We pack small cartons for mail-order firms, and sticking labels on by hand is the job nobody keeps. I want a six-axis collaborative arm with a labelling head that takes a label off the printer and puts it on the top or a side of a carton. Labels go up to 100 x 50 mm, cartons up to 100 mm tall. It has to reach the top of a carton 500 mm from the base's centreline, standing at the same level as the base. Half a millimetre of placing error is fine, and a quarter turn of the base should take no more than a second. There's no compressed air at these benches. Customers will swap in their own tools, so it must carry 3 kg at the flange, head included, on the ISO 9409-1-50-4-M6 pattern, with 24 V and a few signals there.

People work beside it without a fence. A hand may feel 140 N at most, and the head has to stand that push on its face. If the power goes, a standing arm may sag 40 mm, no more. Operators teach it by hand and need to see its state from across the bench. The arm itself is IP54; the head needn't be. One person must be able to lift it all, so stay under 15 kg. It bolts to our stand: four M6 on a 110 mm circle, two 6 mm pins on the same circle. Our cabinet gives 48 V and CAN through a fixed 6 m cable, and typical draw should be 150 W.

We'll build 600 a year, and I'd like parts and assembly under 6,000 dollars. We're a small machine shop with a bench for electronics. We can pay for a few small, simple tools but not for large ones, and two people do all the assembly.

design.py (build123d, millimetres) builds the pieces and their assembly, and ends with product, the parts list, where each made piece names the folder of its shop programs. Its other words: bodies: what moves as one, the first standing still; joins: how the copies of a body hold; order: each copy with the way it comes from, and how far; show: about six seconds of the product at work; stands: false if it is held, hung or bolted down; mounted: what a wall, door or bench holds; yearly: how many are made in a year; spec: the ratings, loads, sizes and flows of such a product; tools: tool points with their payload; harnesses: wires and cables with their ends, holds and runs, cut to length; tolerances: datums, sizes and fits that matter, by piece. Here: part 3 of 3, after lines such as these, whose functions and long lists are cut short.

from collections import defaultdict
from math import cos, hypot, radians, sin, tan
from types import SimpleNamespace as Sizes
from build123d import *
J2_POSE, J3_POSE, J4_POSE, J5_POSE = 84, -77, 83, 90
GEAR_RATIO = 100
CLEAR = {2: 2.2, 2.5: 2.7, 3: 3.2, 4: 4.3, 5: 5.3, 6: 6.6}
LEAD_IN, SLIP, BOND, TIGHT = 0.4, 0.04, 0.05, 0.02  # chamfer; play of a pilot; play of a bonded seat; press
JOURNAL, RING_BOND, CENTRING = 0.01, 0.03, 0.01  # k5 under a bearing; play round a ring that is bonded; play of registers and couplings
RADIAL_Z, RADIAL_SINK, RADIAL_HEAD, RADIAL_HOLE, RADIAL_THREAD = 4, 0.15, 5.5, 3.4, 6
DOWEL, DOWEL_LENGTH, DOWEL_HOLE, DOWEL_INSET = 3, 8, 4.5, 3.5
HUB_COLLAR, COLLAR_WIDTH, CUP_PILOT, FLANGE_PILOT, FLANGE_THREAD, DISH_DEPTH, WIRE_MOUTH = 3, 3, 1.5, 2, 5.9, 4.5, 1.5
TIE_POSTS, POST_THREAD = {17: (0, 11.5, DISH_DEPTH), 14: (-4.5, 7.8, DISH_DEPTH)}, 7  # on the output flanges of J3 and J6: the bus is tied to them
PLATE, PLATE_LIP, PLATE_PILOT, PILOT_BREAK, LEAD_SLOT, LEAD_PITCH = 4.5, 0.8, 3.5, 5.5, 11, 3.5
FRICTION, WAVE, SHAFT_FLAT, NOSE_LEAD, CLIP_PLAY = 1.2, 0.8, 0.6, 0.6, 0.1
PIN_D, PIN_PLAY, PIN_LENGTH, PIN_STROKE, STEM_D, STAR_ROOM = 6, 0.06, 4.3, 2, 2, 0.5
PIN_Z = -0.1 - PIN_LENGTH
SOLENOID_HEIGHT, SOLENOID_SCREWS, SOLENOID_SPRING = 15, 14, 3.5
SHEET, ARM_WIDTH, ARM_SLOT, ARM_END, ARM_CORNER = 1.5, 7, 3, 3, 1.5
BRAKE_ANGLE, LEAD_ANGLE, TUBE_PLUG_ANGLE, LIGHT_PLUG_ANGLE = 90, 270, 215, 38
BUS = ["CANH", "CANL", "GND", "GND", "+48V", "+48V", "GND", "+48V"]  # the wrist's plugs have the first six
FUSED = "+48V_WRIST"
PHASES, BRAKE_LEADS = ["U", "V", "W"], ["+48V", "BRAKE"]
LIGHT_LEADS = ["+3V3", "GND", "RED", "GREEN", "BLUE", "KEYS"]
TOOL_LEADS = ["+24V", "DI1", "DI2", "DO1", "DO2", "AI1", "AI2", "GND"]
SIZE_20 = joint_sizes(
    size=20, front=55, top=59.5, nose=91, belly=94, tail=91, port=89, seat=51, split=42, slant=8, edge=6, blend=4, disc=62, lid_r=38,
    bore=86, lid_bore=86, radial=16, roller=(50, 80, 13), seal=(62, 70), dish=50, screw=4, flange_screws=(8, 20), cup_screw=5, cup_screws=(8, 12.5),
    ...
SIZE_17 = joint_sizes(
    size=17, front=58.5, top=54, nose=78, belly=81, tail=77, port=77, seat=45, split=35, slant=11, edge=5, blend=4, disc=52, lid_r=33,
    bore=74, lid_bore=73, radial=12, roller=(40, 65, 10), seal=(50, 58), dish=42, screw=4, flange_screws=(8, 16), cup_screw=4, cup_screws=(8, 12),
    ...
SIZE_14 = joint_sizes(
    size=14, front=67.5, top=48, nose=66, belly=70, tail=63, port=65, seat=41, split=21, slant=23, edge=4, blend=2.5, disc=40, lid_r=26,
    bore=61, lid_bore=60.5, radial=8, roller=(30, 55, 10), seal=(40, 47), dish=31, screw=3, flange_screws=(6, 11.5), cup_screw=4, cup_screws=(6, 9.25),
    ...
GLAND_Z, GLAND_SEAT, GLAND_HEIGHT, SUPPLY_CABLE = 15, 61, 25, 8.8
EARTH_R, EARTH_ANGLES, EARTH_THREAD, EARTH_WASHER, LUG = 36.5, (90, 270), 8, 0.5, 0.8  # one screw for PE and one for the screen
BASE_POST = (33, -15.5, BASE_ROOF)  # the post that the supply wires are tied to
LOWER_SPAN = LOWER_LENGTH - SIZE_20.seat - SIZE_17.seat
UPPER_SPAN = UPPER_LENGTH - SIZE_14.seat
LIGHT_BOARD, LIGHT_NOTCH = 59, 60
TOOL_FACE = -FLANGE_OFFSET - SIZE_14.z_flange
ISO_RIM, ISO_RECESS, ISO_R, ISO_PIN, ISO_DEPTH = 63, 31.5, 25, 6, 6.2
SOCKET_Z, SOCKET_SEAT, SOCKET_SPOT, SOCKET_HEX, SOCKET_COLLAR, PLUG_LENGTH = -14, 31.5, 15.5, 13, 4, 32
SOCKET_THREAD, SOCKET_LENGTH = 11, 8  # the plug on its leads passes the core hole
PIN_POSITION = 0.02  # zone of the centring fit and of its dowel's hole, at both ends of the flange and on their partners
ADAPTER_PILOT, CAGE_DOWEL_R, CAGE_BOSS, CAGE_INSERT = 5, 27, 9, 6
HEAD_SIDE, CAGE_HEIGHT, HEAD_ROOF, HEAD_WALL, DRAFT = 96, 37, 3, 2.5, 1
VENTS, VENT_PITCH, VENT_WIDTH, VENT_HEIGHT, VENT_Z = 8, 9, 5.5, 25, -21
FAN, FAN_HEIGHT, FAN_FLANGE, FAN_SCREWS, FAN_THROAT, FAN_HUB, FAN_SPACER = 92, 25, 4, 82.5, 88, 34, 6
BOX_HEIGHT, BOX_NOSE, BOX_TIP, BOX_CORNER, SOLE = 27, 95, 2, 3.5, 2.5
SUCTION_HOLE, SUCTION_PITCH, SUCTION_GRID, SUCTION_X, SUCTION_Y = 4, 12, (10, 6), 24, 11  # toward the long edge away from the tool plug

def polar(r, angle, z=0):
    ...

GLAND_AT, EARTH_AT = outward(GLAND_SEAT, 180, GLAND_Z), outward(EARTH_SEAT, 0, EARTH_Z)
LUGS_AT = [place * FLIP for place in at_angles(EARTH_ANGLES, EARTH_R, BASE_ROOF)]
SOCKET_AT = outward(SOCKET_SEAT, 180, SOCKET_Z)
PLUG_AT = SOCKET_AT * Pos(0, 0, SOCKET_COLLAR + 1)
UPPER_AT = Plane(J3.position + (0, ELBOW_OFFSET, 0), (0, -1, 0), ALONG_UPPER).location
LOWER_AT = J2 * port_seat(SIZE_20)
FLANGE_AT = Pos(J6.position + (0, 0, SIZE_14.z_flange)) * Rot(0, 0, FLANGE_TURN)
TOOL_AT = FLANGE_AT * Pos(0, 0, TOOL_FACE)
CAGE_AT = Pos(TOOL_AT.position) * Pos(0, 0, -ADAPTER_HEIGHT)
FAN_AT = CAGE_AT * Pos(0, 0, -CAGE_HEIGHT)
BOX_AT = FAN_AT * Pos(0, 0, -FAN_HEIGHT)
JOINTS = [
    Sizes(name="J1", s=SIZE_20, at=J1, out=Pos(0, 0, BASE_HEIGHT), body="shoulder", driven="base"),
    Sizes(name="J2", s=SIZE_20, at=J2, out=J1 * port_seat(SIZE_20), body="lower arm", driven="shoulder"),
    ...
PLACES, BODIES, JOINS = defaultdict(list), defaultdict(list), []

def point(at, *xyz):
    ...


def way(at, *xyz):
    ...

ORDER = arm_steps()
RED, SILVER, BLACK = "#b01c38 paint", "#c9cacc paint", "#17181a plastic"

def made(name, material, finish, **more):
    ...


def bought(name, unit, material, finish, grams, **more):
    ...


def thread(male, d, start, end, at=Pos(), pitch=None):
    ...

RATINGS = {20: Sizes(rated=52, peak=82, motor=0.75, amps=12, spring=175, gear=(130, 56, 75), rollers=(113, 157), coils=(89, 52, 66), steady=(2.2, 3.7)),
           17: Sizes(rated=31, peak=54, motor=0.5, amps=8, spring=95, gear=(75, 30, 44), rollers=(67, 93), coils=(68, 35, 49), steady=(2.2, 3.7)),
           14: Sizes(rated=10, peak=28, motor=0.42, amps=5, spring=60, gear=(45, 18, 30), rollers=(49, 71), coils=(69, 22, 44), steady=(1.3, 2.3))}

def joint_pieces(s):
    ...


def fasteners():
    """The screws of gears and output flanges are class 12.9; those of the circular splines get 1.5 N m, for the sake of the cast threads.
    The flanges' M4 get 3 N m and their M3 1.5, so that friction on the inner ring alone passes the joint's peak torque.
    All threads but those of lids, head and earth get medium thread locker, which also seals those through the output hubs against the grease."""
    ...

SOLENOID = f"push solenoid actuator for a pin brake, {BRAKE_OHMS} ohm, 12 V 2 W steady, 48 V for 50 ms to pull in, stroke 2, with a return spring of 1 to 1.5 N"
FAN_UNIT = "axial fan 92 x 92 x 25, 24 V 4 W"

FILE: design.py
PIECES = {
    **joint_pieces(SIZE_20), **joint_pieces(SIZE_17), **joint_pieces(SIZE_14), **fasteners(),
    **made("Base", "aluminium 6061-T6", SILVER), **made("Base cover", "aluminium 5052-H32", "aluminium"),
    **made("Base gasket", "silicone", "light grey rubber"),
    **made("Lower link", "aluminium 6061-T6", SILVER), **made("Upper link", "aluminium A356", SILVER),
    **made("Brake pin", "case-hardening steel 16MnCr5", "steel"), **made("Wrist cap", "aluminium 6061-T6", SILVER),
    **made("Cap face ring", "PC", "#d2d2d2 plastic"), **made("Light guide", "PC", "#b4bcc4 plastic"),
    **made("Top button", "silicone", "black rubber"), **made("Side button", "silicone", "#9a9c9e plastic"),
    **made("Light board", "FR4", "green"), **made("Tool board", "FR4", "green"), **made("Tool flange", "aluminium 6061-T6", "anodised aluminium"),
    **made("Head adapter", "aluminium 6061-T6", "black anodised"), **made("Fan cage", "ABS", BLACK), **made("Suction box", "ABS", BLACK),
    **made("Suction plate", "aluminium 5052-H32", "black anodised"),
    **bought("Brake solenoid", SOLENOID, "steel and copper", "zinc steel", 9),
    **bought("Brake plunger", SOLENOID, "steel", "nickel", 1.7, threads=[thread(True, STEM_D, PIN_Z + PIN_LENGTH, PIN_Z)]),
    **bought("Brake spring", SOLENOID, "spring steel", "steel", 0.1, flexible=True),
    **bought("Fan frame", FAN_UNIT, "PBT", BLACK, 65), **bought("Fan impeller", FAN_UNIT, "PBT", BLACK, 35),
    **bought("Fan spacer", f"spacer sleeve {CLEAR[4]} x {FAN_SPACER} x {FAN_HEIGHT - 2 * FAN_FLANGE}", "aluminium", "aluminium", 0.6),
    **bought("Tool socket", f"M8 panel connector, 8 poles, with leads and an M{SOCKET_THREAD} x 1 mounting thread", "brass", "nickel", 9,
             threads=[thread(True, SOCKET_THREAD, 0, -SOCKET_LENGTH), thread(True, 8, SOCKET_COLLAR, SOCKET_COLLAR + 6)]),
    **bought("Tool plug", "M8 cable plug, 8 poles", "TPU", BLACK, 8, threads=[thread(False, 8, 0, 5)]),
    "Cable gland": {"bought": "GLAND M16"},
}


# ---- Motion: parent link, moving link, axis, limits, angle as drawn, degrees a second
# The limits are the controller's, but J3's is drawn wider: the controller is set to stop it at 120 either way,
# while a hand still fits between upper link and shoulder, which would meet from about 155.
# The controller also keeps wrist and head 100 mm off the shoulder and the lower arm.
AXES = {"J1": ("base", "shoulder", [0, 0, 1], (-270, 270), 0, 180),
        "J2": ("shoulder", "lower arm", [0, -1, 0], (-85, 265), J2_POSE, 180),
        "J3": ("lower arm", "upper arm", [0, -1, 0], (-175, 175), J3_POSE, 180),
        "J4": ("upper arm", "wrist 1", [0, -1, 0], (-85, 265), J4_POSE, 220),
        "J5": ("wrist 1", "wrist 2", [1, 0, 0], (-270, 270), J5_POSE, 220),
        "J6": ("wrist 2", "flange", [0, 0, -1], (-270, 270), 0, 220)}


def motion():
    lists = defaultdict(list)
    for j in JOINTS:
        parent, child, axis, limits, pose, speed = AXES[j.name]
        spins, slips, slides, r = f"{j.name} rotor", f"{j.name} star wheel", f"{j.name} brake pin", RATINGS[j.s.size]
        # The brake is drawn released, with its solenoid live; lifted, the pin stops an arm of the star wheel
        lists["joints"] += [
            {"name": j.name, "type": "hinge", "on": parent, "moves": child, "at": point(j.at, 0, 0, j.s.z_roller), "axis": axis, "range": [end - pose for end in limits]},
            {"name": spins, "type": "hinge", "on": j.body, "moves": spins, "at": point(j.at, 0, 0, j.s.z_stack), "axis": axis},
            {"name": slips, "type": "hinge", "on": spins, "moves": slips, "at": point(j.at, 0, 0, j.s.z_brake + FRICTION), "axis": axis, "holds_by": j.washers[1:] + j.star},
            {"name": slides, "type": "slide", "on": j.body, "moves": slides, "at": point(j.brake_at, 0, 0, 0), "axis": way(j.at, 0, 0, 1),
             "range": [0, PIN_STROKE], "holds_by": j.plunger + j.solenoid}]
        lists["stops"] += [{"joint": slides, "at": 0, "between": j.plunger + j.solenoid}, {"joint": slides, "at": PIN_STROKE, "between": j.pin + j.solenoid}]
        lists["springs"].append({"copy": j.spring[0], "from": [j.body, point(j.brake_at, 0, 0, SOLENOID_HEIGHT)],
                                 "to": [slides, point(j.brake_at, 0, 0, SOLENOID_HEIGHT + SOLENOID_SPRING)]})
        lists["couples"].append({"follows": spins, "drive": j.name, "ratio": GEAR_RATIO if child == j.body else -GEAR_RATIO, "between": j.cam + j.cup, "unit": True})
        lists["drives"].append({"joint": j.name, "by": j.stator + j.rotor, "rated": r.rated, "peak": r.peak, "speed": speed, "brake": True})
    lists["joints"].append({"name": "fan", "type": "hinge", "on": "flange", "moves": "impeller", "at": point(FAN_AT, 0, 0, 0), "axis": [0, 0, 1]})
    return lists

# ---- Wiring
# +48V, 6 A (10 A peak): from the control box, which fuses it; supply cable, plug pair in the base, then from drive board to drive board.
# The stop button has the drives ramp down, and then opens that rail with two contactors. The box's brake chopper, 54 V, lies on the arm's side of them.
# If the rail is cut in motion, a suppressor on each board clamps it, and at 56 V the drives short their motors, whose windings take the energy.
# +48V_WRIST, 4 A with three motors at rated power and the tool: a slow 5 A fuse on the board of J3 guards the thinner wires beyond it.
# CANH, CANL: a twisted pair in the same runs, ended with 120 ohms on the tool board. PE and the cable's screen: each to a screw of its own in the base.
# Each bus plug on a board has a TVS array beside it, from CANH and CANL to ground.
# +5V, 0.3 A: a step-down on each drive board, for its encoders. +3V3, 0.15 A: a regulator behind it, for the controller, and from J6 for the light board.
# +24V, 0.6 A, and the tool board's +3V3: two step-downs on that board.
# Motors, 12, 8 and 5 A at peak torque: DRV8353, six 100 V MOSFETs and three four-terminal shunts, terminal J3, motor leads.
# Encoders, 18 bit and absolute in one turn: one iC-MU under each drive board for the motor, one on top for the output.
# The servo runs on the motor's; the output's finds the motor's turn at the start, and checks it from then on.
# The drive stores the output's whole turns as it passes them; the brake keeps them true while the power is off.
# Brakes, on without current: low-side switch, plug J4, brake leads. One after another they get 0.67 A for 50 ms, then 25% PWM: 0.17 A, 2 W.
# Light ring and top button: plug J6, light leads.
# Fan, 24 V 0.17 A: output DO1 of the tool board, socket leads, tool cable. Teaching buttons: two switches on the tool board.
COLOURS = {"+48V": "red", "+24V": "red", "+3V3": "orange", "GND": "black", "CANH": "white", "CANL": "blue", "U": "yellow", "V": "green", "W": "blue"}
SIGNAL_COLOURS = ["brown", "grey", "white", "green", "blue", "yellow", "violet"]
TIE_ASIDE = 4.6
SUPPLY_AMPS, PAIR_WIRE = 6, "AWG26 PTFE flex twisted pair"  # bought twisted, without a jacket: lay 15, opened for the last 10 at each plug
CUT_LENGTHS = {
    "Supply cable": [130, 39, 34], "Supply": [39, 170, 50], "Earth": [90], "Screen": [95], "Shoulder bus": [39, 166, 23], "Lower arm bus": [23, 245, 23],
    "Upper arm bus": [34, 138, 245, 22], "Wrist 1 bus": [28, 147, 22], "Wrist 2 bus": [28, 147, 22], "Tool bus": [28, 117, 50],
    "Motor 20": [18], "Motor 17": [18], "Motor 14": [18], "Brake 20": [17], "Brake 17": [17], "Brake 14": [20],
    "Light": [50], "Socket": [28], "Tool cable": [150, 10], "Fan": [30]}


def leads(nets, start, end, wire, amps):
    """One wire for each pin, pin to pin; poles that take several pins share the current."""
    return [[net, f"{start}.{pin}", f"{end}.{pin}", f"{PAIR_WIRE if 'CAN' in net else wire} {COLOURS.get(net.split('>')[-1]) or SIGNAL_COLOURS[pin - 1]}",
             0.05 if "CAN" in net else amps / nets.count(net)] for pin, net in enumerate(nets, 1)]


def run(name, *stations):
    """Ends, holds and points in turn, with the free length after each end or hold."""
    lengths = iter(CUT_LENGTHS[name])
    return [*[item for station in stations[:-1] for item in ([station, next(lengths)] if isinstance(station, str) else [station])], stations[-1]]


def socket(j, ref, **more):
    return {"board": j.board[0], "ref": ref, **more}


def through_tube(j):
    """From a drive board over the bracket and down the hollow axis. Laid at mid-travel, the wires twist from the grommet on.
    The plug passes the large tubes; in the wrist it goes on after threading, on the bench, and the bus stays with its joint."""
    s = j.s
    holds = {"grommet": {"by": j.grommet[0], "after": j.grommet[0], "at": point(j.at, 0, 0, s.z_bracket + SHEET / 2), "along": way(j.at, 0, 0, -1)}}
    arch = point(j.at, polar(s.plug_r / 2, TUBE_PLUG_ANGLE, s.z_bracket + 8))
    return socket(j, "J2", keyed="red housing", fitted_in_place=s is SIZE_14), holds, [arch, "grommet", point(j.out, 0, 0, DISH_DEPTH)]


def through_port(j, after):
    """From a drive board down a lid pillar and out at the side port."""
    s, aside, tie = j.s, TIE_ASIDE, f"{j.name} pillar"
    holds = {tie: {"tie": j.pillars[0], "after": after, "at": point(j.at, s.lid_r, aside, s.z_parts + 7), "along": way(j.at, 0, 0, -1)}}
    arch = point(j.at, (s.lid_r + s.plug_r) / 2, aside / 2, s.z_parts + 16)
    down = [(s.lid_r + 1, aside, s.z_plate + 8), (s.bore / 2 + 3, aside - 1, s.z_plate), (s.seat - 3, 1, 5)]
    return socket(j, "J1", after=after, keyed="white housing"), holds, [arch, tie, *[point(j.at, *spot) for spot in down]]


def bus(name, after, one, other, nets, amps, between=(), wire="AWG22 PTFE flex"):
    """The CAN pair and the power wires are laid up together, with a long lay. Along a link, between the last two holds, a braid keeps the lay."""
    via, holds = run(name, "a", *one[2], *between, *other[2][::-1], "b"), one[1] | other[1]
    runs = [(via, "twisted")]
    if between:
        first, last = [via.index(hold) for hold in holds][-2:]
        runs = [(via[:first + 1], "twisted"), (via[first:last + 1], "braid"), (via[last:], "twisted")]
    return {"name": name, "after": after, "ends": {"a": one[0], "b": other[0]}, "holds": holds,
            "runs": [{"via": part, "cover": cover} for part, cover in runs], "wires": leads(nets, "a", "b", wire, amps)}


def to_post(j, aside):
    """Down the hollow axis to a tie on the output flange's post, which takes the twist and the pull."""
    end, holds, stations = through_tube(j)
    at = point(j.out * Pos(TIE_POSTS[j.s.size]), polar(TIE_ASIDE, aside, 4 - j.post_length))
    post = {"tie": j.post[0], "at": at, "along": way(j.at, 0, 0, -1)}
    return end, {**holds, "post": post}, [*stations, "post"]


def supply(j):
    """The fixed cable ends at a plug pair in the base, so that it is changed without opening a joint."""
    pair = {"by": "Micro-Fit 2x4", "at": [5, 0, GLAND_Z], "row": [0, 1, 0]}
    earth = lambda k: {"on": f"Screw M4x8-{k + 1}", "by": "ring M4", "at": point(LUGS_AT[k], 0, 0, EARTH_WASHER), "out": way(LUGS_AT[k], -0.8, -0.6, 0), "row": [0, 0, -1]}
    wires = leads(BUS, "strip", "plug", "0.5 mm2", SUPPLY_AMPS) + [["PE", "strip.9", "earth.1", "1.5 mm2 green-yellow"], ["PE", "strip.10", "screen.1", "0.5 mm2 green-yellow"]]
    cable = {"name": "Supply cable", "after": "Screw M4x8-1",
             "ends": {"box": {"by": "open", "at": [-190, 40, SUPPLY_CABLE / 2], "out": [0.8, -0.6, 0]},  # it goes on for 6 m
                      "strip": {"by": "strip", "at": [-36, 0, GLAND_Z], "along": [1, 0, 0]}, "plug": {**pair, "out": [-1, 0, 0], "mates": "Supply.b", "fitted_in_place": True},
                      "earth": earth(0), "screen": earth(1)},
             "holds": {"gland": {"by": "Cable gland-1", "at": point(GLAND_AT, 0, 0, 14), "along": [1, 0, 0]}},
             "runs": [run("Supply cable", "box", "gland", "strip", "plug"), run("Earth", "strip", [-20, 4, 45], "earth"), run("Screen", "strip", [0, -10, 45], "screen")],
             "wires": wires,
             "cables": [{"kind": "10x0.5 screened cable with a twisted 120 ohm pair", "d": SUPPLY_CABLE, "from": "box", "to": "strip",
                         "cores": [[wire[0], str(pin), str(pin), wire[3], *wire[4:]] for pin, wire in enumerate(wires, 1)]}]}
    plug = {**pair, "out": [1, 0, 0], "mates": "Supply cable.plug", "after": "@J1"}
    holds = {"post": {"tie": j.post[0], "after": "@J1", "at": point(Pos(BASE_POST), -TIE_ASIDE, 0, 6 - j.s.pillar), "along": [0, 0, -1]}}
    return [cable, bus("Supply", j.bracket_screws[0], through_tube(j), (plug, holds, ["post"]), BUS, SUPPLY_AMPS)]


def joint_leads(j):
    s, at, up, r = j.s, j.at, way(j.at, 0, 0, 1), RATINGS[j.s.size]
    units = [
        ("Motor", "J3", PHASES, "AWG20 PTFE", round(r.amps * r.rated / r.peak, 1), point(at, polar(s.lead_r + 1, LEAD_ANGLE, s.z_parts)),
         {"on": j.leads[0], "at": point(at, polar(s.lead_r, LEAD_ANGLE, s.z_ledge + 3.5)), "out": up, "row": way(at, 1, 0, 0), "pitch": LEAD_PITCH}),
        ("Brake", "J4", BRAKE_LEADS, "AWG28 PTFE", 0.17, point(at, (polar(s.pin_r, BRAKE_ANGLE + 8) + polar(*s.brake_plug)) / 2 + (0, 0, s.z_plate + SOLENOID_HEIGHT + 8)),
         {"on": j.solenoid[0], "at": point(j.brake_at, -2.6, 3.9, SOLENOID_HEIGHT), "out": up, "row": way(j.brake_at, 1, 0, 0), "pitch": 0.9})]
    return [{"name": f"{j.name} {unit.lower()} leads", "after": f"@{j.name} bracket",
             "ends": {"unit": {"by": "lead", **end}, "board": socket(j, ref, **({"by": "screw"} if unit == "Motor" else {}))},
             "runs": [run(f"{unit} {s.size}", "unit", arch, "board")], "wires": leads(nets, "unit", "board", wire, amps)}
            for unit, ref, nets, wire, amps, arch, end in units]


def wrist_leads(j):
    rise = [point(j.at, polar(14, LIGHT_NOTCH, j.s.z_land)), point(j.at, polar(10, 95, j.s.z_land + 14))]
    side, loop = -HEAD_SIDE / 2 - 2, [point(CAGE_AT, *spot) for spot in ((-68, -58, 50), (-86, -35, 38), (-70, -8, 22))]
    fan_wires = [["+24V", "strip.1", "fan.1", "0.25 mm2 red", 0.17], ["DO1", "strip.2", "fan.2", "0.25 mm2 black", 0.17]]
    return [
        {"name": "Light leads", "after": "@J6", "ends": {"a": socket(j, "J6", keyed="black housing"), "b": {"board": "Light board-1", "ref": "J1", "after": "Light board-1"}},
         "runs": [run("Light", "a", *rise, "b")], "wires": leads(LIGHT_LEADS, "a", "b", "AWG30 PTFE", 0.07)},
        {"name": "Socket leads", "after": "Tool socket-1",
         "ends": {"a": {"on": "Tool socket-1", "by": "lead", "at": point(FLANGE_AT * SOCKET_AT, 0, 0, -SOCKET_LENGTH), "out": way(FLANGE_AT, 1, 0, 0),
                        "row": way(FLANGE_AT, 0, -1, 0), "pitch": 0.75}, "b": {"board": "Tool board-1", "ref": "J2"}},
         "runs": [run("Socket", "a", point(FLANGE_AT, -12, 0, -3), "b")], "wires": leads(TOOL_LEADS, "a", "b", "AWG30 PTFE", 0.3)},
        {"name": "Tool cable",
         "ends": {"plug": {"on": "Tool socket-1", "drawn": "Tool plug-1", "by": "M8 8", "at": point(FLANGE_AT * PLUG_AT, 0, 0, PLUG_LENGTH),
                           "out": way(FLANGE_AT, -1, 0, 0)},
                  "strip": {"by": "strip", "body": "flange", "at": point(CAGE_AT, side, 0, 6 - CAGE_HEIGHT), "along": [0, 0, -1]},
                  "fan": {"on": "Fan frame-1", "by": "lead", "at": point(FAN_AT, -FAN_THROAT / 2 - 1.5, 0, -18), "out": [-1, 0, 0], "row": [0, 1, 0], "pitch": 1.5}},
         "holds": {"cage": {"tie": "Fan cage-1", "at": point(CAGE_AT, side, 0, VENT_Z), "along": [0, 0, -1]}},
         "runs": [run("Tool cable", "plug", *loop, "cage", "strip"), run("Fan", "strip", point(FAN_AT, side - 3, 0, -12), "fan")], "wires": fan_wires,
         "cables": [{"kind": "2x0.25 cable", "d": 4.2, "from": "plug", "to": "strip", "cores": [["+24V", "1", "1", "red", 0.17], ["DO1", "4", "2", "black", 0.17]]}]}]


def harnesses():
    j1, j2, j3, j4, j5, j6 = JOINTS
    lower = [point(LOWER_AT, 0, 0, z) for z in (15, LOWER_SPAN - 15)]
    upper = [point(UPPER_AT, 7, 0, 15), point(UPPER_AT, 0, 0, 60), point(UPPER_AT, 0, 0, UPPER_SPAN - 15)]
    service_loop = [point(FLANGE_AT, *spot) for spot in ((0, -3, -10), (3, -13, -7), (8, -9, -1))]
    fused, wrist, fine = [FUSED + ">+48V" if net == "+48V" else net for net in BUS], BUS[:SIZE_14.tube_wires], "AWG24 PTFE flex"
    # Each joint gets its bus on the bench; the free plug goes through the next port as the two are coupled.
    return [*supply(j1), bus("Shoulder bus", j2.bracket_screws[0], through_tube(j2), through_port(j1, "@J2"), BUS, SUPPLY_AMPS),
            bus("Lower arm bus", "@J3", through_port(j2, "@J3"), through_port(j3, "@J3"), BUS, SIZE_20.onward_amps, lower),
            bus("Upper arm bus", j3.bracket_screws[0], to_post(j3, 270), through_port(j4, "@J4"), fused, SIZE_17.onward_amps, upper),
            bus("Wrist 1 bus", j4.bracket_screws[0], through_tube(j4), through_port(j5, "@J5"), wrist, SIZE_14.onward_amps, wire=fine),
            bus("Wrist 2 bus", j5.bracket_screws[0], through_tube(j5), through_port(j6, "@J6"), wrist, 1.5, wire=fine),
            bus("Tool bus", j6.bracket_screws[0], to_post(j6, 300), ({"board": "Tool board-1", "ref": "J1"}, {}, service_loop), wrist, 0.4, wire=fine),
            *[harness for j in JOINTS for harness in joint_leads(j)], *wrist_leads(j6)]


# ---- Tolerances: a centring fit and the dowel beside it go home together
def placed_closely(r, z, **more):
    return {"at": [r, 0, z], "position": PIN_POSITION, **more}


def tolerances():
    s, z_dowel, z_pilot = SIZE_14, DOWEL_HOLE / 2, ADAPTER_PILOT / 2
    tool_face = [{"at": [ISO_RIM / 2, 0, TOOL_FACE + z_pilot], "size": "h8"},  # ISO 9409-1: rim, recess and pin hole
                 *[placed_closely(r, TOOL_FACE + z_pilot, size="H7") for r in (ISO_RECESS / 2, ISO_R)]]
    return {
        "Output flange 14": {"features": [placed_closely((s.spigot - CENTRING) / 2, RADIAL_Z), placed_closely(s.dowel_r, z_dowel)]},
        "Tool flange": {"features": [placed_closely(s.spigot / 2, RADIAL_Z), placed_closely(s.dowel_r, -z_dowel), *tool_face]},
        "Head adapter": {"features": [placed_closely((ISO_RECESS - SLIP) / 2, z_pilot), placed_closely(ISO_R, -z_pilot)]}}


product = {
    "name": "Six-axis collaborative robot arm, 3 kg, with labelling head",
    "yearly": 600,
    "pieces": PIECES,
    "bodies": dict(BODIES),
    "joins": JOINS,
    **motion(),
    "order": ORDER,
    "harnesses": harnesses(),
    "tolerances": tolerances(),
    "tools": [{"on": "Tool flange-1", "at": point(TOOL_AT, 0, 0, 0), "payload_kg": 3}],
    "show": [
        {"move": {"J2": -3, "J3": -10, "J4": 13, "fan": 720}, "seconds": 0.8},
        {"move": {"J2": 5, "J3": 5, "J4": -10}, "seconds": 0.6},
        {"move": {"J1": -70, "J2": -10, "J3": 0, "J4": 10, "J6": -90}, "seconds": 1},
        {"move": {"J2": -28, "J3": -15, "J4": 43}, "seconds": 0.8},
        {"move": {"J1": -35, "J2": -8, "J3": -10, "J4": 18, "J5": -90, "J6": 180}, "seconds": 1.8},
        {"move": {"J1": -50}, "seconds": 0.5},
        {"move": {"J1": 0, "J2": 0, "J3": 0, "J4": 0, "J5": 0, "J6": 0}, "seconds": 1.4}],
    "stands": False,
    "mounted": ["Base-1"],
    "spec": {"grams": 12700, "volts": 48, "watts": 150, "ip": 54,
             "loads": [{"on": "Suction plate-1", "newtons": 140, "way": [0, 0, 1]}],  # the force limit for a hand, ISO/TS 15066
             "flows": [{"of": "air", "in": point(BOX_AT, SUCTION_X, 0, 3 - BOX_HEIGHT), "out": point(CAGE_AT, FAN_THROAT / 2 - 4, 0, VENT_Z), "bore": SUCTION_HOLE}],
             "mates": [["Base-1", "PCD 110"], ["Tool flange-1", "PCD 50"]]},
}
